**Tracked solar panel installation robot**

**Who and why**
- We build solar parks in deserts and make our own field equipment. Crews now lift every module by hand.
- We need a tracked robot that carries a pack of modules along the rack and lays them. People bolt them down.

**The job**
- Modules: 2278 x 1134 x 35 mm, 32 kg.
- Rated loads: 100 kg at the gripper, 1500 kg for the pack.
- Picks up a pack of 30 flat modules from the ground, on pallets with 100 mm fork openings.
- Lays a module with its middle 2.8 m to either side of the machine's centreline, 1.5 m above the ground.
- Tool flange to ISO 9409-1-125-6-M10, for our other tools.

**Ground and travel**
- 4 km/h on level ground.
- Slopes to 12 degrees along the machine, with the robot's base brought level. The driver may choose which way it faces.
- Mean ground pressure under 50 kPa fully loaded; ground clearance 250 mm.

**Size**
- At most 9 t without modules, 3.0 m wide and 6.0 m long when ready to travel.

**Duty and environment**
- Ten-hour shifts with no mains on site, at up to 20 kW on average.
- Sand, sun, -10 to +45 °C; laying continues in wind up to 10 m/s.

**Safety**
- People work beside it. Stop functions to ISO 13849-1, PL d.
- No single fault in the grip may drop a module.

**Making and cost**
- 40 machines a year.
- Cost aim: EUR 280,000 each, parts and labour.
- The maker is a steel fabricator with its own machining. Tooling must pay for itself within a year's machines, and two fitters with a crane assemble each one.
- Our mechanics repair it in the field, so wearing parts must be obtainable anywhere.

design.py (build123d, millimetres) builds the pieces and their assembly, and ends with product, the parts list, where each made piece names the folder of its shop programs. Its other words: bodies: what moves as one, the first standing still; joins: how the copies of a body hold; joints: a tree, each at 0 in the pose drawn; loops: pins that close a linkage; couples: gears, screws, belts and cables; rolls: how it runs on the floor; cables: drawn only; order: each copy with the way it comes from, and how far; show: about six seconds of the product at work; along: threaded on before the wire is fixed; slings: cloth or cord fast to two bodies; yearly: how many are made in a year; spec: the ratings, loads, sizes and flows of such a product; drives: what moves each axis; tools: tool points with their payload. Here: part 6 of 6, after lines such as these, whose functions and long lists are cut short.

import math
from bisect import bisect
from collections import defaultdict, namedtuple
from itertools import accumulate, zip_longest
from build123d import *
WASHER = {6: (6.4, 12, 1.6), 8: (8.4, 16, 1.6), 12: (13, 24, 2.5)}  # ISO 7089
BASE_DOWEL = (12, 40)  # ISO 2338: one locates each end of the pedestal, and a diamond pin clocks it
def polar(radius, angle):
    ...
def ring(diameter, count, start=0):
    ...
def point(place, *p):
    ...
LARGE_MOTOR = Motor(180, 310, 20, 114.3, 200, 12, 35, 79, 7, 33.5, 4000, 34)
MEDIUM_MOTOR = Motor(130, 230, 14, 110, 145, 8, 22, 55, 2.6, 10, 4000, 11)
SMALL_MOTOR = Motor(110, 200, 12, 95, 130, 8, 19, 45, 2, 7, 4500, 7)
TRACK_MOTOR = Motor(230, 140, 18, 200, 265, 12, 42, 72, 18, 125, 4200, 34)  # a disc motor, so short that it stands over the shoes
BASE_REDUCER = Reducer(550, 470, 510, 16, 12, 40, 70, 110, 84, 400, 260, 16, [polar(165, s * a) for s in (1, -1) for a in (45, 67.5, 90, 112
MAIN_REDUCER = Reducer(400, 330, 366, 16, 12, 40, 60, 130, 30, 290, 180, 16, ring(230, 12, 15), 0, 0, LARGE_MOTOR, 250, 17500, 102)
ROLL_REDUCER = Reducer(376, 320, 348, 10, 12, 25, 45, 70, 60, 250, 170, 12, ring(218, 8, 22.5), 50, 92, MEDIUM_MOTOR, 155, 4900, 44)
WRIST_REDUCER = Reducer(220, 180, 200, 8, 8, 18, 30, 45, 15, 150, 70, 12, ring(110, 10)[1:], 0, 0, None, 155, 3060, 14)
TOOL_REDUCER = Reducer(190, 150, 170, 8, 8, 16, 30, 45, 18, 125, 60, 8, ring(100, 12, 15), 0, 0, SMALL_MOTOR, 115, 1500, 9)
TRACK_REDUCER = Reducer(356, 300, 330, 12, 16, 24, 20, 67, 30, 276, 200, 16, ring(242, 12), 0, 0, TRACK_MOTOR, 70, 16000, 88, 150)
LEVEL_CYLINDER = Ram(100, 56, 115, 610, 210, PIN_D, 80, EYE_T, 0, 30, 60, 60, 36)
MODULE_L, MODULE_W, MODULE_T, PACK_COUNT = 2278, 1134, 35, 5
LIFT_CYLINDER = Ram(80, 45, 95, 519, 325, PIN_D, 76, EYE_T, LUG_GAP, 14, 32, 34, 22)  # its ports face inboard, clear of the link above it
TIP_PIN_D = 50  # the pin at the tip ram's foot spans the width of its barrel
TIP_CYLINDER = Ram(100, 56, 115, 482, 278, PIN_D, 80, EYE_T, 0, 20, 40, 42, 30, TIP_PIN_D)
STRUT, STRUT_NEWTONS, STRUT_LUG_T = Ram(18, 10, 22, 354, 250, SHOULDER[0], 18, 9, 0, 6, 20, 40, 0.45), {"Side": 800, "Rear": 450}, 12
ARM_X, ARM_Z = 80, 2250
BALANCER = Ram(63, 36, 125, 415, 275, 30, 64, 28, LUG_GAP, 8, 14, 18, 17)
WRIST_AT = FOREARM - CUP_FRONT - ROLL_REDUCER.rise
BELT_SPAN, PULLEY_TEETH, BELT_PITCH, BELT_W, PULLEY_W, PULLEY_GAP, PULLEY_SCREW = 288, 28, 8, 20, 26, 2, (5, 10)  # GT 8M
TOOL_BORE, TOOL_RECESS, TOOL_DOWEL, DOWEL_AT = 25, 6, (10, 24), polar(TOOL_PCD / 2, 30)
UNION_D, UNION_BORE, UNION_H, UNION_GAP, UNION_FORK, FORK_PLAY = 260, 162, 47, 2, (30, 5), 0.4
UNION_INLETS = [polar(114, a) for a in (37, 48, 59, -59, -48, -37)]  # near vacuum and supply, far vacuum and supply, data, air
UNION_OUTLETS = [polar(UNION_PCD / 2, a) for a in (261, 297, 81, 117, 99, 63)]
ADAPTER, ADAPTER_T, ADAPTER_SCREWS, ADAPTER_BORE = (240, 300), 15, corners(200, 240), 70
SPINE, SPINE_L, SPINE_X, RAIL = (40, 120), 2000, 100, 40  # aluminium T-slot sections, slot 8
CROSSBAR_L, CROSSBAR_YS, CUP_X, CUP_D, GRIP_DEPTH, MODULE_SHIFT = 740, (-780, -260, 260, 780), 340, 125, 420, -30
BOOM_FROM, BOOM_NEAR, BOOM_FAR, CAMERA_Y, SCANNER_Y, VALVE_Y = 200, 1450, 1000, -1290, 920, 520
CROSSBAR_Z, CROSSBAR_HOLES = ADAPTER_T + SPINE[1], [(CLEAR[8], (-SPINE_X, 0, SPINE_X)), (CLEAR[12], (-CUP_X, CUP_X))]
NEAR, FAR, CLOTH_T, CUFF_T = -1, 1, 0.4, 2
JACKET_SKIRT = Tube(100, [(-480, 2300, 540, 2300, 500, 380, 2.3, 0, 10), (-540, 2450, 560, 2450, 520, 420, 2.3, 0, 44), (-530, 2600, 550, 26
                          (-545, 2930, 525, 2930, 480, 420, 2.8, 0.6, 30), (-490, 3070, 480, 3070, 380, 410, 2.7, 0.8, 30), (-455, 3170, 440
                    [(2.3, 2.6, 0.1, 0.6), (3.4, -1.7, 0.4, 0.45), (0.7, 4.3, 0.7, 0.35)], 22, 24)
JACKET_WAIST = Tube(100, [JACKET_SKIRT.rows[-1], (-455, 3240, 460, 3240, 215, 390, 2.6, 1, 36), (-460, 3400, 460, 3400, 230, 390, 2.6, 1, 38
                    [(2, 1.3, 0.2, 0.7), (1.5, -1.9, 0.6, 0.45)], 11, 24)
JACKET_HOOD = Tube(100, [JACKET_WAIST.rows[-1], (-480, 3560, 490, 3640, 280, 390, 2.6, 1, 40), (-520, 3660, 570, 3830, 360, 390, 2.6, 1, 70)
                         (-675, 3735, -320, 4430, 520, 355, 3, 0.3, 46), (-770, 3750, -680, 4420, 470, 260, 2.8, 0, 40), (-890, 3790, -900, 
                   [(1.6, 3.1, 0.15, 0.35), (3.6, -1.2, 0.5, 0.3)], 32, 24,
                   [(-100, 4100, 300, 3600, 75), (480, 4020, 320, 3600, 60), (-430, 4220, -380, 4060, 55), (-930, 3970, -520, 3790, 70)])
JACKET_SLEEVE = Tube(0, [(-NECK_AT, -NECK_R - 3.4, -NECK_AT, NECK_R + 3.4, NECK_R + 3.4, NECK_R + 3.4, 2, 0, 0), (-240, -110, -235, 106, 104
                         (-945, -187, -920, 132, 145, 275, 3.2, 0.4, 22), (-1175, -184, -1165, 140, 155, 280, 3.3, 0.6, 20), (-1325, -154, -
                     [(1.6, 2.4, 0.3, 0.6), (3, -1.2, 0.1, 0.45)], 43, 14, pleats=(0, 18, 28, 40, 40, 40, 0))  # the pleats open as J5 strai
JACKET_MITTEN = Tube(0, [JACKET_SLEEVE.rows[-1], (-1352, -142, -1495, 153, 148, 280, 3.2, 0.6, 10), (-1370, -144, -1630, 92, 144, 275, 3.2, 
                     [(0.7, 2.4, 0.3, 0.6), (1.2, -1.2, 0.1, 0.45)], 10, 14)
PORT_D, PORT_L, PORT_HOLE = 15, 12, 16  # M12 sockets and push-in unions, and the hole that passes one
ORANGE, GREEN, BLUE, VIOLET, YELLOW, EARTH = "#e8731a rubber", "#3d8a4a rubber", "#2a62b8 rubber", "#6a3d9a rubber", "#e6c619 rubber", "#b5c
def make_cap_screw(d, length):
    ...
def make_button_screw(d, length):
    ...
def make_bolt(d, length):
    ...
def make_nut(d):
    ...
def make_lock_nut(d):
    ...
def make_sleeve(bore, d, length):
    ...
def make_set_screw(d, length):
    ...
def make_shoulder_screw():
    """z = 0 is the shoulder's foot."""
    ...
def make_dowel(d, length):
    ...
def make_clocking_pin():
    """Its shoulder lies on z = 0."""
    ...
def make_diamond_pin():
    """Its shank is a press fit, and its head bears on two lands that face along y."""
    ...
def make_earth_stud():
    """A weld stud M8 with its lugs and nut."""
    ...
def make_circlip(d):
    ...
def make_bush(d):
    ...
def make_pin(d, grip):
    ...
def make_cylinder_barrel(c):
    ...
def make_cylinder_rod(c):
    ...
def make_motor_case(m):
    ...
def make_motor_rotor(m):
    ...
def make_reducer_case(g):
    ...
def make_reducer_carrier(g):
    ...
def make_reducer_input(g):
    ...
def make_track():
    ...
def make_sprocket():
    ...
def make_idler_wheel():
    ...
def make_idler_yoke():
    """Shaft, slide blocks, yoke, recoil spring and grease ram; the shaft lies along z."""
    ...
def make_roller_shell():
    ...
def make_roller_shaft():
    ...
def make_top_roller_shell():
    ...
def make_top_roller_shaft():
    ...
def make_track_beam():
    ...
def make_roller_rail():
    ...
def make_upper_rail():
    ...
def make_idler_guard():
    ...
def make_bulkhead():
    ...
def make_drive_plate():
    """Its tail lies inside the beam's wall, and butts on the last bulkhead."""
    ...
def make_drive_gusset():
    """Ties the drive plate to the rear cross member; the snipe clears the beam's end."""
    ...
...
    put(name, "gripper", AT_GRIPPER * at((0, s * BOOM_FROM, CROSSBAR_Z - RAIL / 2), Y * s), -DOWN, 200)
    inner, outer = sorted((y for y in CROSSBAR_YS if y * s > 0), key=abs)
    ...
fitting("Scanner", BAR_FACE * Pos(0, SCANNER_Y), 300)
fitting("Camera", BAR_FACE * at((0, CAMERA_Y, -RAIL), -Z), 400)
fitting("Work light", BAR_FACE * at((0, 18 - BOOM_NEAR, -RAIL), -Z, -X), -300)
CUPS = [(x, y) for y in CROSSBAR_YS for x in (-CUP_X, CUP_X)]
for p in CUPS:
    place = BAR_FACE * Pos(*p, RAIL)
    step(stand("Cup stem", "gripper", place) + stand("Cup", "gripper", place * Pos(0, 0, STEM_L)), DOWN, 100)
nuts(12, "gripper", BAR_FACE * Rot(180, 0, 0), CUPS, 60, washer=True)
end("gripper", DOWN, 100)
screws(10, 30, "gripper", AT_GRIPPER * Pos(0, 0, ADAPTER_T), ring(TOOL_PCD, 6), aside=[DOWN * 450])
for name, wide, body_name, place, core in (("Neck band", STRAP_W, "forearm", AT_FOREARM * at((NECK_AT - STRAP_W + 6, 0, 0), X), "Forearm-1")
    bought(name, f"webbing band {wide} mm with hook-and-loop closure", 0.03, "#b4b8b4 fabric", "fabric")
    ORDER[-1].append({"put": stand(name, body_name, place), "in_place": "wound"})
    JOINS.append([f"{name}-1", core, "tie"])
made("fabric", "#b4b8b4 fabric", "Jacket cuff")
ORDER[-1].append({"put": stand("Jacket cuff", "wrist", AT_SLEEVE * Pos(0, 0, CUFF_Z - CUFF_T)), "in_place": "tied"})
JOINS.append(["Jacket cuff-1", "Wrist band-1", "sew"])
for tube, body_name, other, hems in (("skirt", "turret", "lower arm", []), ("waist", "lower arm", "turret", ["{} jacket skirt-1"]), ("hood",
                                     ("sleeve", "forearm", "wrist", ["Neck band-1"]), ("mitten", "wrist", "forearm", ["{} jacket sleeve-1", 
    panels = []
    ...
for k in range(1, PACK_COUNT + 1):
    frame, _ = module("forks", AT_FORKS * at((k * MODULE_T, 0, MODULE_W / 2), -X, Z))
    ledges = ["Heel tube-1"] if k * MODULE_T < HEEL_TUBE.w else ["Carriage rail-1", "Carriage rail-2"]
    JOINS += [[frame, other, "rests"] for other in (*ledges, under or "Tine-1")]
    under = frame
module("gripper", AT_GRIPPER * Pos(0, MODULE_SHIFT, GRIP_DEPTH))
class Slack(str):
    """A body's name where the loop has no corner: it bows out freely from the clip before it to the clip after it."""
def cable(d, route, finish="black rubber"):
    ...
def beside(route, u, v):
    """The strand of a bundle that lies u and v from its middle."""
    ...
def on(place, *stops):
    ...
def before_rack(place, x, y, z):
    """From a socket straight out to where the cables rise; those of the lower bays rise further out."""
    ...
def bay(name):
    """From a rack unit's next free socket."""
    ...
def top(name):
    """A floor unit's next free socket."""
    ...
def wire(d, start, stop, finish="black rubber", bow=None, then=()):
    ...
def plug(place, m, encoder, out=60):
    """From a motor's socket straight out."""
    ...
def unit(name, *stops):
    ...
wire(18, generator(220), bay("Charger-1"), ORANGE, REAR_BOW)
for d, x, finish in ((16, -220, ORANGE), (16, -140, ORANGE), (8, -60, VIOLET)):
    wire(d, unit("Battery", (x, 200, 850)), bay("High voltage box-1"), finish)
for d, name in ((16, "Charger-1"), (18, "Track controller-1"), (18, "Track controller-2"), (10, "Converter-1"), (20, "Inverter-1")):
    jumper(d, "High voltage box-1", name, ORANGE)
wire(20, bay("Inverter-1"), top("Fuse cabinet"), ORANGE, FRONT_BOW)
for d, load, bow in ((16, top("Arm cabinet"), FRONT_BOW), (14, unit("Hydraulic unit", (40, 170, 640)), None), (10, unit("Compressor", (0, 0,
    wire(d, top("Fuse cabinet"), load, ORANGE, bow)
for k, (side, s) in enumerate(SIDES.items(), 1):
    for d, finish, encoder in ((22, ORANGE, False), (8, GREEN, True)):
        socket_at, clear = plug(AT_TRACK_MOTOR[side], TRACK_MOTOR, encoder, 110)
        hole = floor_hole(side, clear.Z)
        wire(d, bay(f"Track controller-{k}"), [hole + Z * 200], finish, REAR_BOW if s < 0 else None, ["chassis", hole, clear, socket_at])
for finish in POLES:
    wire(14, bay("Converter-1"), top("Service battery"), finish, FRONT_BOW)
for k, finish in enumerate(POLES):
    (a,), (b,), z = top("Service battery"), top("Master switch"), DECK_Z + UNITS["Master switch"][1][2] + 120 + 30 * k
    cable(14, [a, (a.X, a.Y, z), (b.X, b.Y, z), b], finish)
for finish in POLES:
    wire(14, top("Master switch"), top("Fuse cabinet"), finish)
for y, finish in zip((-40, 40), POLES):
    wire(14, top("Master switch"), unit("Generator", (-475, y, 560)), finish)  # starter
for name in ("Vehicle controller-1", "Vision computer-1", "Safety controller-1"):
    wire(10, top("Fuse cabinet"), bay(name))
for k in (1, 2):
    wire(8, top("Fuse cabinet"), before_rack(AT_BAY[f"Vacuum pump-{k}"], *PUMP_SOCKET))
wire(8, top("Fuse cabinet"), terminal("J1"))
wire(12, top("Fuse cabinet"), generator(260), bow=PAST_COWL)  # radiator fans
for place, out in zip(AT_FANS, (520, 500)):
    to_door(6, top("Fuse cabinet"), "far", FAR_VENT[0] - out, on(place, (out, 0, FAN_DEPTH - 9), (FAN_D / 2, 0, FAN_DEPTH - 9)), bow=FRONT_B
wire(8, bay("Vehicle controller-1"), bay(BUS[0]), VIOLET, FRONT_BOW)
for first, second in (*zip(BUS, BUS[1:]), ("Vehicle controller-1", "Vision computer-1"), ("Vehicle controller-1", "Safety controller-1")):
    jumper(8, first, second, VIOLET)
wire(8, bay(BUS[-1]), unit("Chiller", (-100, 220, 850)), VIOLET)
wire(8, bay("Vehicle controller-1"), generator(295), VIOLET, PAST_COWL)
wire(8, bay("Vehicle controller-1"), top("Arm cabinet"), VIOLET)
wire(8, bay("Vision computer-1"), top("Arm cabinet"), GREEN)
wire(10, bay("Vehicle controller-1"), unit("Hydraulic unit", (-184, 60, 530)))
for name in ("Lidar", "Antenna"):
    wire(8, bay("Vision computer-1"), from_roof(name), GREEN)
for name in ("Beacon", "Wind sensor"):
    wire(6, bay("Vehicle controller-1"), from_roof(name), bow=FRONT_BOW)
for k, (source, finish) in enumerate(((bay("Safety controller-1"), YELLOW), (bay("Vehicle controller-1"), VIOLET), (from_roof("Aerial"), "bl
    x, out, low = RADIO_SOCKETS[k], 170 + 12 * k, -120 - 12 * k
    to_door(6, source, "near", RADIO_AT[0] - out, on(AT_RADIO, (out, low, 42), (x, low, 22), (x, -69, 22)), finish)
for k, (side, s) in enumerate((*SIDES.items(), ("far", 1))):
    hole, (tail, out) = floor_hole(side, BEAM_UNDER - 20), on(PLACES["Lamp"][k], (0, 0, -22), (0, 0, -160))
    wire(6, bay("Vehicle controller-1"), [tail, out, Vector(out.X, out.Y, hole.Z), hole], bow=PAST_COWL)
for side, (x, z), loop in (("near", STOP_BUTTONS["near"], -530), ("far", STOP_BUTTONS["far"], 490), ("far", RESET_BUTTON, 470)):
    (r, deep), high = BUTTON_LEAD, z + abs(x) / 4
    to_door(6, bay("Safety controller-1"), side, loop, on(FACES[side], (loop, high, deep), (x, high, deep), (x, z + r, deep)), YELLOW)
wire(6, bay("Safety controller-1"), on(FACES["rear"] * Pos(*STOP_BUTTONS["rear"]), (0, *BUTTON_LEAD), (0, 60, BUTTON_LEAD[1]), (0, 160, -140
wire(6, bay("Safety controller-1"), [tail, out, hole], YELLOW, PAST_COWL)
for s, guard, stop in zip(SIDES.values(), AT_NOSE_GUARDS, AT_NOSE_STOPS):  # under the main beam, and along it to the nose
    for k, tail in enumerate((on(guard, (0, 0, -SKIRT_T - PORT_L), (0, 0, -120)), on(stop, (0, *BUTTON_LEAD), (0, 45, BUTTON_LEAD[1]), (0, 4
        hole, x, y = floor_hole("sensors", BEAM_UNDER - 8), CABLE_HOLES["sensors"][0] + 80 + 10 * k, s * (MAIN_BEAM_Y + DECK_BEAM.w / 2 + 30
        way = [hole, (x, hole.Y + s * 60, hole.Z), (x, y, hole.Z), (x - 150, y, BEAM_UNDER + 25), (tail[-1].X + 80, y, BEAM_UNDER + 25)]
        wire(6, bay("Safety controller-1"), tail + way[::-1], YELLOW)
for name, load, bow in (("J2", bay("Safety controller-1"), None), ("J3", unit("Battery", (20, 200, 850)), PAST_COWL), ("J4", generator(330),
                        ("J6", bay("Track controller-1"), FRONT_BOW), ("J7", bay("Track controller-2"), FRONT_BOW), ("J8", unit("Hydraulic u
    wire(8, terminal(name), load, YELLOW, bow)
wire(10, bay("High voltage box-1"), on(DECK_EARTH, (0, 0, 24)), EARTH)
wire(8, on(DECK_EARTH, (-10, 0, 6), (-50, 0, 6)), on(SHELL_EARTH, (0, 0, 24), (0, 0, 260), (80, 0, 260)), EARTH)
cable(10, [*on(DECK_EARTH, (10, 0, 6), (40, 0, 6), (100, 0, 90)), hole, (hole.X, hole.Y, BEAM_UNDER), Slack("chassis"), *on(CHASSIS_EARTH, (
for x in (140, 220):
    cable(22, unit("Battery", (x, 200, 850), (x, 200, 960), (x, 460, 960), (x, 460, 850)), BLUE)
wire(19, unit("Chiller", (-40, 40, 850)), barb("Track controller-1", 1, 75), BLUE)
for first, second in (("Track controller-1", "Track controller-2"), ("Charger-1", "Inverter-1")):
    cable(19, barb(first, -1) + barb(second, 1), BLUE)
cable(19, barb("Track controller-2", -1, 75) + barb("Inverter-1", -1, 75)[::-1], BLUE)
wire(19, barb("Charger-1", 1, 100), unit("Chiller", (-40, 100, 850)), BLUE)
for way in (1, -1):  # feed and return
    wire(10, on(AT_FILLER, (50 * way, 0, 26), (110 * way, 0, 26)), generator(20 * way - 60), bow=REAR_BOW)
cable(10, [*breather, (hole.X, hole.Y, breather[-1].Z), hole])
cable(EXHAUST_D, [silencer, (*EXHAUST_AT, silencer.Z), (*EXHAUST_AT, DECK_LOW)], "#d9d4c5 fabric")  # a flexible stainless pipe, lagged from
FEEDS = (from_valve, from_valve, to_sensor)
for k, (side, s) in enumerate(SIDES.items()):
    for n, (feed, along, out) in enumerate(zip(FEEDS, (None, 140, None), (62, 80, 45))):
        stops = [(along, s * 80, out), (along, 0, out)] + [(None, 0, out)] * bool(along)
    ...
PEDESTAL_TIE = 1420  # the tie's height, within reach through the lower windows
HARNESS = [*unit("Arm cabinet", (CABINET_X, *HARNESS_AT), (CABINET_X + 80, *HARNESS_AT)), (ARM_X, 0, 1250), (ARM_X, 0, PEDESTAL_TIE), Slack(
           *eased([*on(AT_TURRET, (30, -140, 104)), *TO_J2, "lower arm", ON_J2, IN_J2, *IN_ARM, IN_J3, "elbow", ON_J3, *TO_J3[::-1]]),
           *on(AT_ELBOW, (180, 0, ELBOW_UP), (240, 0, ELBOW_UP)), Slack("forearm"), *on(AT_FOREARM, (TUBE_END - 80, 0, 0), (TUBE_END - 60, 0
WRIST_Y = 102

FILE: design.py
TO_WRIST = HARNESS + [*on(AT_FOREARM, (TUBE_END + 30, 20, -20), (TUBE_END + 90, WRIST_Y, -75), (WRIST_AT - BELT_SPAN - 20, WRIST_Y, -25)), Slack("wrist"), *on(AT_WRIST, (0, WRIST_Y, 0), (40, WRIST_Y, 0))]
TO = {"turret": HARNESS.index("turret"), "elbow": HARNESS.index("forearm") - 2}
LAY = 230  # where the bundle's first strand lies
INNER, OUTER = ring(15, 3, LAY), ring(37, 11, LAY)  # as far as the elbow, eleven strands lie round the cables of the J3, J4 and J5 motors
CORE = ring(29, 9, LAY)  # nine strands round the J5 motor's cable pass the hollow of J4


def past_elbow(route, before, after):
    """A strand, by its places in the bundle before and after the elbow."""
    return beside(route, *before)[:TO["elbow"]] + beside(route, *after)[TO["elbow"]:]


for encoder, finish in ((False, ORANGE), (True, GREEN)):
    d, n = (7, 7, 7) if encoder else (14, 11, 10), int(encoder)
    tail = plug(AT_J1_MOTOR, LARGE_MOTOR, encoder, 90)
    cable(d[0], beside(HARNESS, 0, -70 - 30 * n)[:2] + [(tail[1].X, 150 + 20 * n, 1250), (tail[1].X, tail[1].Y, 1250), *tail[::-1]], finish)
    tail = plug(AT_J2_MOTOR, LARGE_MOTOR, encoder, 76 + 20 * n)
    strand = beside(HARNESS, *polar(31, 90 + 26 * n))[:TO["turret"] + 3]
    cable(d[0], strand + [(strand[-1].X, tail[1].Y, strand[-1].Z), (strand[-1].X, tail[1].Y, tail[1].Z), *tail[::-1]], finish)
    tail = plug(AT_J3_MOTOR, LARGE_MOTOR, encoder, 170)
    cable(d[0], beside(HARNESS, *(OUTER[9] if encoder else INNER[0]))[:TO["elbow"]] + tail[::-1], finish)
    tail = plug(AT_J4_MOTOR, MEDIUM_MOTOR, encoder, 62)
    cable(d[1], beside(HARNESS, *(OUTER[10] if encoder else INNER[1]))[:TO["elbow"]] + tail[::-1], finish)
    tail = plug(AT_J5_MOTOR, MEDIUM_MOTOR, encoder, 54 - 20 * n)
    cable(d[1], past_elbow(HARNESS, *((OUTER[6], CORE[6]) if encoder else (INNER[2], (0, 0)))) + on(AT_FOREARM, (TUBE_END + 60, 12 + 24 * n, 20), (TUBE_END + 90, 12 + 24 * n, 119 - 20 * n)) + tail[::-1], finish)
    tail = plug(AT_J6_MOTOR, SMALL_MOTOR, encoder, 56 - 14 * n)
    cable(d[2], past_elbow(TO_WRIST, OUTER[7 + n], CORE[7 + n]) + on(AT_WRIST, (60, 70 + 14 * n, 111 - 14 * n)) + tail[::-1], finish)


def valve_port(s, name, rise):
    return on(AT_FITTING[f"Valve block-{1 + (s > 0)}"], (*VALVE_PORTS[name], -PORT_L), (*VALVE_PORTS[name], -rise))


# The gripper's vacuum, air, supply and signals join the harness below its tie in the pedestal, and end under the mitten on the rotary union's case.
# From its hub, hoses and cables of the gripper's own go on between the spines to the valve blocks: none crosses J6
SOURCES = []
for k, s in enumerate(SIDES.values(), 1):
    wire(8, before_rack(AT_BAY[f"Vacuum pump-{k}"], *PUMP_PORT), top("Vacuum reservoir"), BLUE)
    SOURCES += [(8, BLUE, top("Vacuum reservoir"), s, "vacuum"), (6, "black rubber", top("Fuse cabinet"), s, "supply")]
SOURCES += [(8, GREEN, bay("Vision computer-1"), 1, "bus"), (6, BLUE, unit("Compressor", (100, 0, 420)), 1, "air")]
for k, (d, finish, source, s, port) in enumerate(SOURCES):
    strand = past_elbow(TO_WRIST, OUTER[k], CORE[k]) + on(AT_UNION, *[(*UNION_INLETS[k], -UNION_H - out) for out in (80, PORT_L)])
    z, aside = PEDESTAL_TIE - 40 - 12 * k, 20 * (-1) ** k
    way_in = [Vector(strand[2].X, strand[2].Y, z), Vector(ARM_X - 280 + aside - 10 * k, -260 - aside - 10 * k, z)]
    wire(d, source, way_in, finish, then=strand[3:])
    rise = 50 if port == "supply" else 45
    cable(d, ["gripper", *on(AT_GRIPPER, *[(*UNION_OUTLETS[k], out) for out in (ADAPTER_T + PORT_L, CROSSBAR_Z - rise)]), *valve_port(s, port, rise)[::-1]], finish)
for x, y in CUPS:  # a valve block serves the outer crossbar of its own end and the inner one of the other, so each circuit surrounds the module's middle
    outer = abs(y) > VALVE_Y
    lane, high = math.copysign(VALVE_Y + CUP_PORT_Y, y) if outer else -math.copysign(VALVE_Y - CUP_PORT_Y, y), -80 - 10 * (y > 0)
    cable(8, ["gripper", *on(BAR_FACE, (x, y, RAIL - 85), (x, y, high), (0.7 * x, lane, high), (0.7 * x, lane, 30), (math.copysign(120 + PORT_L, x), lane, 30))], BLUE)
for d, finish, port, rise in ((6, BLUE, "air", 60), (8, GREEN, "bus", 75)):
    cable(d, ["gripper", *valve_port(1, f"{port} on", rise), *valve_port(-1, port, rise)[::-1]], finish)
x = VALVE_PORTS["camera"][0]
for s, port, rise, stops in ((1, "camera", 50, [(x, SCANNER_Y, -50), (x, SCANNER_Y, -PORT_L)]), (-1, "camera", 55, [(-x, CAMERA_Y + 160, -55), (-85, CAMERA_Y, -90), (-36 - PORT_L, CAMERA_Y, -90)]),
                             (-1, "light", 40, [(-30, CAMERA_Y + 60, -30), (-90, 18 - BOOM_NEAR, -62), (-48 - PORT_L, 18 - BOOM_NEAR, -62)])):
    cable(6, ["gripper", *valve_port(s, port, rise), *on(BAR_FACE, *stops)])
for s in SIDES.values():
    y = CROSSBAR_YS[-1]
    cable(5, ["gripper", *valve_port(s, "range", 70), *on(BAR_FACE, (s * 50, s * (y - 80), -70), (s * 50, s * (y - 80), 80), (s * 200, s * (y - 80), 80), (s * 200, s * (y - 15 - PORT_L), 80))])

if __name__ == "__main__":
    assembly = Compound(children=[
        *copies("Track beam", make_track_beam()),  # Track beam
        *copies("Bulkhead", make_bulkhead()),  # Bulkhead
        *copies("Roller rail", make_roller_rail()),  # Roller rail
        *copies("Idler guard", make_idler_guard()),  # Idler guard
        *copies("Upper rail", make_upper_rail()),  # Upper rail
        *copies("Drive plate", make_drive_plate()),  # Drive plate
        *copies("Cross member", make_cross_member()),  # Cross member
        *copies("Drive gusset", make_drive_gusset()),  # Drive gusset
        *copies("Beam strap", make_beam_strap()),  # Beam strap
        *copies("Tail arm", make_tail_arm()),  # Tail arm
        *copies("Tail plate", make_tail_plate()),  # Tail plate
        *copies("Earth stud", make_earth_stud()),  # Earth stud
        *copies("Pivot lug", make_pivot_lug()),  # Pivot lug
        *copies("Level foot lug", make_level_foot_lug()),  # Level foot lug
        *copies("Idler wheel", make_idler_wheel()),  # Idler wheel
        *copies("Idler yoke", make_idler_yoke()),  # Idler yoke
        *copies("Bolt M16x50", make_bolt(16, 50)),  # Bolt M16x50
        *copies("Top roller shaft", make_top_roller_shaft()),  # Top roller shaft
        *copies("Top roller shell", make_top_roller_shell()),  # Top roller shell
        *copies("Cap screw M10x35", make_cap_screw(10, 35)),  # Cap screw M10x35
        *copies("Lock nut M10", make_lock_nut(10)),  # Lock nut M10
        *copies("Roller shaft", make_roller_shaft()),  # Roller shaft
        *copies("Roller shell", make_roller_shell()),  # Roller shell
        *copies("Cap screw M12x40", make_cap_screw(12, 40)),  # Cap screw M12x40
        *copies("Track reducer case", make_reducer_case(TRACK_REDUCER)),  # Track reducer case
        *copies("Track reducer carrier", make_reducer_carrier(TRACK_REDUCER)),  # Track reducer carrier
        *copies("Track reducer input", make_reducer_input(TRACK_REDUCER)),  # Track reducer input
        *copies("Cap screw M12x45", make_cap_screw(12, 45)),  # Cap screw M12x45
        *copies("Track motor case", make_motor_case(TRACK_MOTOR)),  # Track motor case
        *copies("Track motor rotor", make_motor_rotor(TRACK_MOTOR)),  # Track motor rotor
        *copies("Sprocket", make_sprocket()),  # Sprocket
        *copies("Cap screw M16x35", make_cap_screw(16, 35)),  # Cap screw M16x35
        *copies("Cap screw M16x70", make_cap_screw(16, 70)),  # Cap screw M16x70
        *copies("Track", make_track()),  # Track
        *copies("Floor", make_floor()),  # Floor
        *copies("Main beam", make_main_beam()),  # Main beam
        *copies("Cross beam", make_cross_beam()),  # Cross beam
        *copies("Outrigger", make_outrigger()),  # Outrigger
        *copies("Deck eye", make_deck_eye()),  # Deck eye
        *copies("Side skirt", make_side_skirt()),  # Side skirt
        *copies("Nose plate", make_nose_plate()),  # Nose plate
        *copies("Scanner bracket", make_scanner_bracket()),  # Scanner bracket
        *copies("Safety scanner", make_safety_scanner()),  # Safety scanner
        *copies("Cap screw M6x16", make_cap_screw(6, 16)),  # Cap screw M6x16
        *copies("Rear skirt", make_rear_skirt()),  # Rear skirt
        *copies("Level head lug", make_level_head_lug()),  # Level head lug
        *copies("Hanger", make_hanger()),  # Hanger
        *copies("Pedestal ring", make_pedestal_ring()),  # Pedestal ring
        *copies("Bush 40", make_bush(40)),  # Bush 40
        *copies("Lamp", make_lamp()),  # Lamp
        *copies("Lock nut M12", make_lock_nut(12)),  # Lock nut M12
        *copies("Grommet", make_grommet()),  # Grommet
        *copies("Pin 40x92", make_pin(40, 92)),  # Pin 40x92
        *copies("Cap screw M8x25", make_cap_screw(8, 25)),  # Cap screw M8x25
        *copies("Level cylinder barrel", make_cylinder_barrel(LEVEL_CYLINDER)),  # Level cylinder barrel
        *copies("Level cylinder rod", make_cylinder_rod(LEVEL_CYLINDER)),  # Level cylinder rod
        *copies("Dowel 12x40", make_dowel(*BASE_DOWEL)),  # Dowel 12x40
        *copies("Diamond pin", make_diamond_pin()),  # Diamond pin
        *copies("Pedestal foot", make_pedestal_foot()),  # Pedestal foot
        *copies("Pedestal tube", make_pedestal_tube()),  # Pedestal tube
        *copies("Cap screw M20x45", make_cap_screw(20, 45)),  # Cap screw M20x45
        *copies("Lower link", make_lower_link()),  # Lower link
        *copies("Upper link", make_upper_link()),  # Upper link
        *copies("Lift cylinder barrel", make_cylinder_barrel(LIFT_CYLINDER)),  # Lift cylinder barrel
        *copies("Lift cylinder rod", make_cylinder_rod(LIFT_CYLINDER)),  # Lift cylinder rod
        *copies("Platform tube", make_platform_tube()),  # Platform tube
        *copies("Platform tail", make_platform_tail()),  # Platform tail
        *copies("Platform cheek", make_platform_cheek()),  # Platform cheek
        *copies("Heel tube", make_heel_tube()),  # Heel tube
        *copies("Carriage rail", make_carriage_rail()),  # Carriage rail
        *copies("Carriage top", make_carriage_top()),  # Carriage top
        *copies("Tine", make_tine()),  # Tine
        *copies("Crank lug", make_crank_lug()),  # Crank lug
        *copies("Post", make_post()),  # Post
        *copies("Post cap", make_post_cap()),  # Post cap
        *copies("Sensor pad", make_sensor_pad()),  # Sensor pad
        *copies("Fork eye", make_fork_eye()),  # Fork eye
        *copies("Pack sensor", make_pack_sensor()),  # Pack sensor
        *copies("Tip cylinder barrel", make_cylinder_barrel(TIP_CYLINDER)),  # Tip cylinder barrel
        *copies("Tip cylinder rod", make_cylinder_rod(TIP_CYLINDER)),  # Tip cylinder rod

        *copies("Spacer", make_spacer()),  # Spacer
        *copies("Pin 50x162", make_pin(TIP_PIN_D, TIP_GRIP)),  # Pin 50x162
        *copies("Generator", make_generator()),  # Generator
        *copies("Cap screw M10x16", make_cap_screw(10, 16)),  # Cap screw M10x16
        *copies("Battery", make_battery()),  # Battery
        *copies("Chiller", make_chiller()),  # Chiller
        *copies("Tank base", make_tank_base()),  # Tank base
        *copies("Tank wall", make_tank_wall()),  # Tank wall
        *copies("Tank lid", make_tank_lid()),  # Tank lid
        *copies("Filler", make_filler()),  # Filler
        *copies("Arm cabinet", make_arm_cabinet()),  # Arm cabinet
        *copies("Hydraulic unit", make_hydraulic_unit()),  # Hydraulic unit
        *copies("Compressor", make_compressor()),  # Compressor
        *copies("Service battery", make_service_battery()),  # Service battery
        *copies("Fuse cabinet", make_fuse_cabinet()),  # Fuse cabinet
        *copies("Vacuum reservoir", make_vacuum_reservoir()),  # Vacuum reservoir
        *copies("Master switch", make_master_switch()),  # Master switch
        *copies("Engine wall", make_engine_wall()),  # Engine wall
        *copies("Engine end wall", make_engine_end_wall()),  # Engine end wall
        *copies("Cap screw M8x12", make_cap_screw(8, 12)),  # Cap screw M8x12
        *copies("Rack", make_rack()),  # Rack
        *copies("Rack gusset", make_rack_gusset()),  # Rack gusset
        *copies("Track controller", make_case("Track controller")),  # Track controller
        *copies("Cap screw M6x12", make_cap_screw(6, 12)),  # Cap screw M6x12
        *copies("High voltage box", make_case("High voltage box")),  # High voltage box
        *copies("Converter", make_case("Converter")),  # Converter
        *copies("Charger", make_case("Charger")),  # Charger
        *copies("Inverter", make_case("Inverter")),  # Inverter
        *copies("Vacuum pump", make_vacuum_pump()),  # Vacuum pump
        *copies("Vehicle controller", make_case("Vehicle controller")),  # Vehicle controller
        *copies("Vision computer", make_case("Vision computer")),  # Vision computer
        *copies("Safety controller", make_case("Safety controller")),  # Safety controller
        *copies("Board box", make_board_box()),  # Board box
        *copies("Standoff", make_standoff()),  # Standoff
        *copies("Stop board", make_stop_board()),  # Stop board
        *copies("Cap screw M3x6", make_cap_screw(3, 6)),  # Cap screw M3x6
        *copies("Board lid", make_board_lid()),  # Board lid
        *copies("Cap screw M4x12", make_cap_screw(4, 12)),  # Cap screw M4x12
        *copies("Roof", make_roof()),  # Roof
        *copies("End header", make_end_header()),  # End header
        *copies("Long stringer", make_long_stringer()),  # Long stringer
        *copies("Short stringer", make_short_stringer()),  # Short stringer
        *copies("Roof hoop", make_roof_hoop()),  # Roof hoop
        *copies("Hoop stay", make_hoop_stay()),  # Hoop stay
        *copies("Roof grille", make_roof_grille()),  # Roof grille
        *copies("Side wall", make_side_wall()),  # Side wall
        *copies("Side sill", make_side_sill()),  # Side sill
        *copies("Weld nut", make_nut(8)),  # Weld nut
        *copies("Side header", make_side_header()),  # Side header
        *copies("Door post", make_door_post()),  # Door post
        *copies("Rear wall", make_rear_wall()),  # Rear wall
        *copies("End sill", make_end_sill()),  # End sill
        *copies("Step backing", make_step_backing()),  # Step backing
        *copies("Front wall", make_front_wall()),  # Front wall
        *copies("Hatch frame", make_hatch_frame()),  # Hatch frame
        *copies("Front panel", make_front_panel()),  # Front panel
        *copies("Handle", make_handle()),  # Handle
        *copies("Corner post", make_corner_post()),  # Corner post
        *copies("Corner cap", make_corner_cap()),  # Corner cap
        *copies("Near door", make_near_door()),  # Near door
        *copies("Side door rail", make_side_door_rail()),  # Side door rail
        *copies("Door stile", make_door_stile()),  # Door stile
        *copies("Door lug", make_door_lug()),  # Door lug
        *copies("Door bar", make_door_bar()),  # Door bar
        *copies("Button screw M10x20", make_button_screw(10, 20)),  # Button screw M10x20
        *copies("Door plate", make_door_plate()),  # Door plate
        *copies("Radio", make_radio()),  # Radio
        *copies("Cap screw M5x12", make_cap_screw(5, 12)),  # Cap screw M5x12
        *copies("Wall hinge", make_wall_hinge()),  # Wall hinge
        *copies("Door hinge", make_door_hinge()),  # Door hinge
        *copies("Latch", make_latch()),  # Latch
        *copies("Latch bracket", make_latch_bracket()),  # Latch bracket
        *copies("Latch bolt", make_latch_bolt()),  # Latch bolt
        *copies("Post lug", make_post_lug()),  # Post lug
        *copies("Side strut barrel", make_cylinder_barrel(STRUT)),  # Side strut barrel
        *copies("Side strut rod", make_cylinder_rod(STRUT)),  # Side strut rod
        *copies("Shoulder screw", make_shoulder_screw()),  # Shoulder screw
        *copies("Rear door", make_rear_door()),  # Rear door
        *copies("Rear door rail", make_rear_door_rail()),  # Rear door rail
        *copies("Rear strut barrel", make_cylinder_barrel(STRUT)),  # Rear strut barrel
        *copies("Rear strut rod", make_cylinder_rod(STRUT)),  # Rear strut rod
        *copies("Far door", make_far_door()),  # Far door
        *copies("Fan rail", make_fan_rail()),  # Fan rail
        *copies("Fan", make_fan()),  # Fan
        *copies("Cap screw M5x10", make_cap_screw(5, 10)),  # Cap screw M5x10
        *copies("Lidar", make_lidar()),  # Lidar
        *copies("Antenna", make_antenna()),  # Antenna
        *copies("Aerial", make_aerial()),  # Aerial
        *copies("Beacon", make_beacon()),  # Beacon
        *copies("Wind sensor", make_wind_sensor()),  # Wind sensor
        *copies("Stop button", make_stop_button()),  # Stop button
        *copies("Stop button nut", make_button_nut()),  # Stop button nut
        *copies("Reset button", make_reset_button()),  # Reset button
        *copies("Reset button nut", make_button_nut()),  # Reset button nut
        *copies("Step rail", make_step_rail()),  # Step rail
        *copies("Step rung", make_step_rung()),  # Step rung
        *copies("Step bracket", make_step_bracket()),  # Step bracket
        *copies("Cap screw M8x65", make_cap_screw(8, 65)),  # Cap screw M8x65
        *copies("Washer M8", make_sleeve(*WASHER[8])),  # Washer M8
        *copies("Lock nut M8", make_lock_nut(8)),  # Lock nut M8
        *copies("Ladder rail", make_ladder_rail()),  # Ladder rail
        *copies("Ladder rung", make_ladder_rung()),  # Ladder rung
        *copies("Ladder bracket", make_ladder_bracket()),  # Ladder bracket
        *copies("Ladder foot", make_ladder_foot()),  # Ladder foot
        *copies("Cap screw M8x20", make_cap_screw(8, 20)),  # Cap screw M8x20
        *copies("Roof seal", make_roof_seal()),  # Roof seal
        *copies("Cap screw M8x60", make_cap_screw(8, 60)),  # Cap screw M8x60
        *copies("Arm base", make_arm_base()),  # Arm base
        *copies("Clocking pin", make_clocking_pin()),  # Clocking pin
        *copies("Base reducer case", make_reducer_case(BASE_REDUCER)),  # Base reducer case
        *copies("Base reducer carrier", make_reducer_carrier(BASE_REDUCER)),  # Base reducer carrier
        *copies("Base reducer input", make_reducer_input(BASE_REDUCER)),  # Base reducer input
        *copies("Cap screw M16x65", make_cap_screw(16, 65)),  # Cap screw M16x65
        *copies("Large motor case", make_motor_case(LARGE_MOTOR)),  # Large motor case
        *copies("Large motor rotor", make_motor_rotor(LARGE_MOTOR)),  # Large motor rotor
        *copies("Cap screw M12x30", make_cap_screw(12, 30)),  # Cap screw M12x30
        *copies("Cap screw M20x55", make_cap_screw(20, 55)),  # Cap screw M20x55
        *copies("Turret", make_turret()),  # Turret
        *copies("Main reducer case", make_reducer_case(MAIN_REDUCER)),  # Main reducer case
        *copies("Main reducer carrier", make_reducer_carrier(MAIN_REDUCER)),  # Main reducer carrier
        *copies("Main reducer input", make_reducer_input(MAIN_REDUCER)),  # Main reducer input
        *copies("Harness bracket", make_harness_bracket()),  # Harness bracket
        *copies("Harness clamp", make_harness_clamp()),  # Harness clamp
        *copies("Cap screw M6x80", make_cap_screw(6, 80)),  # Cap screw M6x80
        *copies("Buffer foot", make_buffer_foot()),  # Buffer foot
        *copies("Buffer post", make_buffer_post()),  # Buffer post
        *copies("Cap screw M16x110", make_cap_screw(16, 110)),  # Cap screw M16x110
        *copies("Buffer", make_buffer()),  # Buffer
        *copies("Balancer post", make_balancer_post()),  # Balancer post
        *copies("Lower arm", make_lower_arm()),  # Lower arm
        *copies("Bush 30", make_bush(30)),  # Bush 30
        *copies("Balancer barrel", make_balancer_barrel()),  # Balancer barrel
        *copies("Balancer ball", make_balancer_ball()),  # Balancer ball
        *copies("Balancer rod", make_cylinder_rod(BALANCER)),  # Balancer rod
        *copies("Pin 30x92", make_pin(30, 92)),  # Pin 30x92
        *copies("Cap screw M16x60", make_cap_screw(16, 60)),  # Cap screw M16x60
        *copies("Circlip 30", make_circlip(30)),  # Circlip 30
        *copies("Elbow housing", make_elbow_housing()),  # Elbow housing
        *copies("Roll reducer case", make_reducer_case(ROLL_REDUCER)),  # Roll reducer case
        *copies("Roll reducer carrier", make_reducer_carrier(ROLL_REDUCER)),  # Roll reducer carrier
        *copies("Roll reducer input", make_reducer_input(ROLL_REDUCER)),  # Roll reducer input
        *copies("Cap screw M10x45", make_cap_screw(10, 45)),  # Cap screw M10x45
        *copies("Medium motor case", make_motor_case(MEDIUM_MOTOR)),  # Medium motor case
        *copies("Medium motor rotor", make_motor_rotor(MEDIUM_MOTOR)),  # Medium motor rotor
        *copies("Hub cover", make_hub_cover()),  # Hub cover
        *copies("Hub grommet", make_hub_grommet()),  # Hub grommet
        *copies("Button screw M8x16", make_button_screw(8, 16)),  # Button screw M8x16
        *copies("Forearm", make_forearm()),  # Forearm
        *copies("Wrist reducer case", make_reducer_case(WRIST_REDUCER)),  # Wrist reducer case
        *copies("Wrist reducer carrier", make_reducer_carrier(WRIST_REDUCER)),  # Wrist reducer carrier
        *copies("Wrist reducer input", make_reducer_input(WRIST_REDUCER)),  # Wrist reducer input
        *copies("Cap screw M8x35", make_cap_screw(8, 35)),  # Cap screw M8x35
        *copies("Pulley", make_pulley()),  # Pulley
        *copies("Set screw M5x10", make_set_screw(5, 10)),  # Set screw M5x10
        *copies("Belt", make_belt()),  # Belt
        *copies("Belt cover", make_belt_cover()),  # Belt cover
        *copies("Cover sleeve", make_cover_sleeve()),  # Cover sleeve
        *copies("Washer M6", make_sleeve(*WASHER[6])),  # Washer M6
        *copies("Cap screw M6x20", make_cap_screw(6, 20)),  # Cap screw M6x20
        *copies("Wrist housing", make_wrist_housing()),  # Wrist housing
        *copies("Tool reducer case", make_reducer_case(TOOL_REDUCER)),  # Tool reducer case
        *copies("Tool reducer carrier", make_reducer_carrier(TOOL_REDUCER)),  # Tool reducer carrier
        *copies("Tool reducer input", make_reducer_input(TOOL_REDUCER)),  # Tool reducer input
        *copies("Cap screw M8x30", make_cap_screw(8, 30)),  # Cap screw M8x30
        *copies("Small motor case", make_motor_case(SMALL_MOTOR)),  # Small motor case
        *copies("Small motor rotor", make_motor_rotor(SMALL_MOTOR)),  # Small motor rotor
        *copies("Tool flange", make_tool_flange()),  # Tool flange
        *copies("Centring ring", make_centring_ring()),  # Centring ring
        *copies("Dowel 10x24", make_dowel(*TOOL_DOWEL)),  # Dowel 10x24
        *copies("Adapter", make_adapter()),  # Adapter
        *copies("Rotary union case", make_union_case()),  # Rotary union case
        *copies("Rotary union hub", make_union_hub()),  # Rotary union hub
        *copies("Spine", make_spine()),  # Spine
        *copies("Slot nut", make_slot_nut()),  # Slot nut
        *copies("Crossbar", make_crossbar()),  # Crossbar
        *copies("Clamp plate", make_clamp_plate()),  # Clamp plate
        *copies("Cap screw M8x55", make_cap_screw(8, 55)),  # Cap screw M8x55
        *copies("Long boom", make_long_boom()),  # Long boom
        *copies("Valve block", make_valve_block()),  # Valve block
        *copies("Range sensor", make_range_sensor()),  # Range sensor
        *copies("Short boom", make_short_boom()),  # Short boom
        *copies("Scanner", make_scanner()),  # Scanner
        *copies("Camera", make_camera()),  # Camera
        *copies("Work light", make_work_light()),  # Work light
        *copies("Cup stem", make_cup_stem()),  # Cup stem
        *copies("Cup", make_cup()),  # Cup
        *copies("Washer M12", make_sleeve(*WASHER[12])),  # Washer M12
        *copies("Cap screw M10x30", make_cap_screw(10, 30)),  # Cap screw M10x30
        *copies("Neck band", make_neck_band()),  # Neck band
        *copies("Wrist band", make_wrist_band()),  # Wrist band
        *copies("Jacket cuff", make_jacket_cuff()),  # Jacket cuff
        *copies("Near jacket skirt", make_jacket_panel(JACKET_SKIRT, NEAR)),  # Near jacket skirt
        *copies("Far jacket skirt", make_jacket_panel(JACKET_SKIRT, FAR)),  # Far jacket skirt
        *copies("Near jacket waist", make_jacket_panel(JACKET_WAIST, NEAR)),  # Near jacket waist
        *copies("Far jacket waist", make_jacket_panel(JACKET_WAIST, FAR)),  # Far jacket waist
        *copies("Near jacket hood", make_jacket_panel(JACKET_HOOD, NEAR)),  # Near jacket hood
        *copies("Far jacket hood", make_jacket_panel(JACKET_HOOD, FAR)),  # Far jacket hood
        *copies("Near jacket sleeve", make_jacket_panel(JACKET_SLEEVE, NEAR)),  # Near jacket sleeve
        *copies("Far jacket sleeve", make_jacket_panel(JACKET_SLEEVE, FAR)),  # Far jacket sleeve
        *copies("Near jacket mitten", make_jacket_panel(JACKET_MITTEN, NEAR)),  # Near jacket mitten
        *copies("Far jacket mitten", make_jacket_panel(JACKET_MITTEN, FAR)),  # Far jacket mitten
        *copies("Module frame", make_module_frame()),  # Module frame
        *copies("Module seal", make_module_seal()),  # Module seal
        *copies("Module glass", make_module_glass()),  # Module glass
    ])

product = {
    "name": "Tracked solar module installation robot",
    "yearly": 40,

    "pieces": PIECES,
    "bodies": dict(BODIES),
    "joins": JOINS,
    "joints": JOINTS,
    "loops": LOOPS,
    "couples": COUPLES,
    "drives": DRIVES,
    "slings": SLINGS,
    "rolls": {"along": [-1, 0, 0], "wheels": [["near track", "Sprocket-1"], ["far track", "Sprocket-2"]]},
    "tools": [{"on": "Adapter-1", "at": point(AT_GRIPPER, 0, 0, GRIP_DEPTH), "payload_kg": 100}, {"on": "Heel tube-1", "at": point(AT_FORKS, 600, 0, MODULE_W / 2), "payload_kg": 1500}],
    # Rails. 540 V, 160 A: the battery, through its own fuse, service disconnect, precharge and contactors, by two single cores of 50 mm2 to the high-voltage box's fuses; the generator (400 V, 29 A) charges it through the charger.
    #   Branches: inverter 75 A (16 mm2), each track controller 46 A (10 mm2), charger 37 A (6 mm2), converter 6 A.
    #   400 V three-phase, 58 A (10 mm2): the inverter, through the fuse cabinet's breakers to the arm cabinet (25 A), the pump's drive (20 A), the chiller (10 A) and the compressor (4 A); 27 kVA in all.
    #   24 V, 125 A (35 mm2): the converter and the service battery, through the master switch to the starter and the fuse cabinet. Fuses there: vehicle controller 20 A, radiator fans 30 A, each vacuum pump 10 A,
    #   stop board 10 A, computer with lidar 5 A (load 3 A), safety controller with scanners 5 A (2.5 A), each valve block with what hangs on it 3 A (1.6 A), each intake fan 4 A.
    #   The master switch stands just inside the near door. Open, it leaves no load on the service battery and no supply for the contactors; it and the service disconnect take a padlock.
    # Command: the radio and the vision computer speak to the vehicle controller. Its CAN bus runs to the high-voltage box, both track controllers, inverter, charger and chiller, with branches
    #   to battery, generator, arm cabinet and safety controller.
    # Earth: each 400 V and 540 V cable is shielded, and all but the single cores have an earth core; deck, shell and chassis have a stud each; the box watches the insulation.
    # Track motors (18 kW, 90 A rated, 190 A peak), brakes and resolvers: a track controller each, by a 22 mm and an 8 mm cable. They need no field weakening: their back EMF at top speed is 505 V peak, under the bus.
    # J1 to J3 (7 kW, 40 A peak), J4 and J5 (2.6 kW, 16 A), J6 (2 kW, 12 A): the arm cabinet's drives and brake outputs, by 14, 11 and 10 mm cables; encoders by 7 mm cables.
    #   The harness is plugged at the cabinet, and stays in the arm when that is lifted off. Rated torque holds up to a motor's rated power; top speeds are run at less torque.
    # Rams for level, lift and tip: the hydraulic unit's valves, by 14 mm hoses. Valves, five stroke sensors, pack sensors, wind sensor, lamps and beacon: the vehicle controller, by 6 to 10 mm cables.
    # Lidar and antenna: the vision computer. Cameras, light, range sensors and suction valves: the valve blocks, each on a 6 mm supply cable and a fuse of its own; their data go by one 8 mm cable to the computer.
    #   Both supplies cross J6 on two 5 A rings each of the rotary union, the data on its Ethernet rings, the two vacuum circuits and the air in a passage each.
    #   The scanner and the range sensors find a module in the pack; the camera on the long boom finds the rack and the last module laid.
    # Vacuum: each circuit has its own pump and 20 l of reserve, 5 minutes at a leak of 2 l/min; the beacon sounds when the vacuum falls.
    # Cooling: one of the chiller's circuits runs through the battery, the other through the cold plates of track controllers, inverter and charger. The two intake fans blow on the power rack.
    #   The radiator's fans, which also run with the engine off, draw 1 m3/s in at the front panel, over the engine walls and out through the roof, so the engine's air never reaches the rest.
    # Stop: five buttons, three safety scanners and the radio go to the safety controller on two channels each, by 6 mm cables. A person in a scanner's field stops travel, forks and arm; fitters step in while these stand.
    #   The controller drives the stop board's two force-guided relays. By 8 mm cables each relay cuts one torque-off channel of arm, tracks and pump; both in series cut the supply of the track brakes and
    #   the rams' valves, and the engine's run input. The arm's brakes fall in with torque off; the vacuum stays. The contactors open 2 s later, on the delayed outputs, when all stands still.
    #   After a stop button, the reset is pressed first on the door and then on the radio, from outside the fields; it acts only if the fields are clear, and break and mirror contacts show all open.
    "cables": CABLES,
    "order": ORDER[0],
    "show": [{"move": pose, "seconds": seconds} for seconds, pose in zip((1.5, 1.3, 1.2, 1.2, 0.8), accumulate((
        {"roll": 0, "level": 3, "lift": 0, "tip": 0, "J1": 95, "J2": 0, "J3": -12, "J6": 9},
        {"J2": 32, "J3": -18, "J4": 12, "J5": -52, "J6": 20},
        {"J2": 10, "J3": -22, "J4": 0, "tip": 80},
        {"roll": 900},
        {"lift": -24}), dict.__or__))],
    "spec": {"grams": 8e6,
             "volts": 540, "watts": 85000, "mates": [["Tool flange-1", "PCD 125"]]},
}
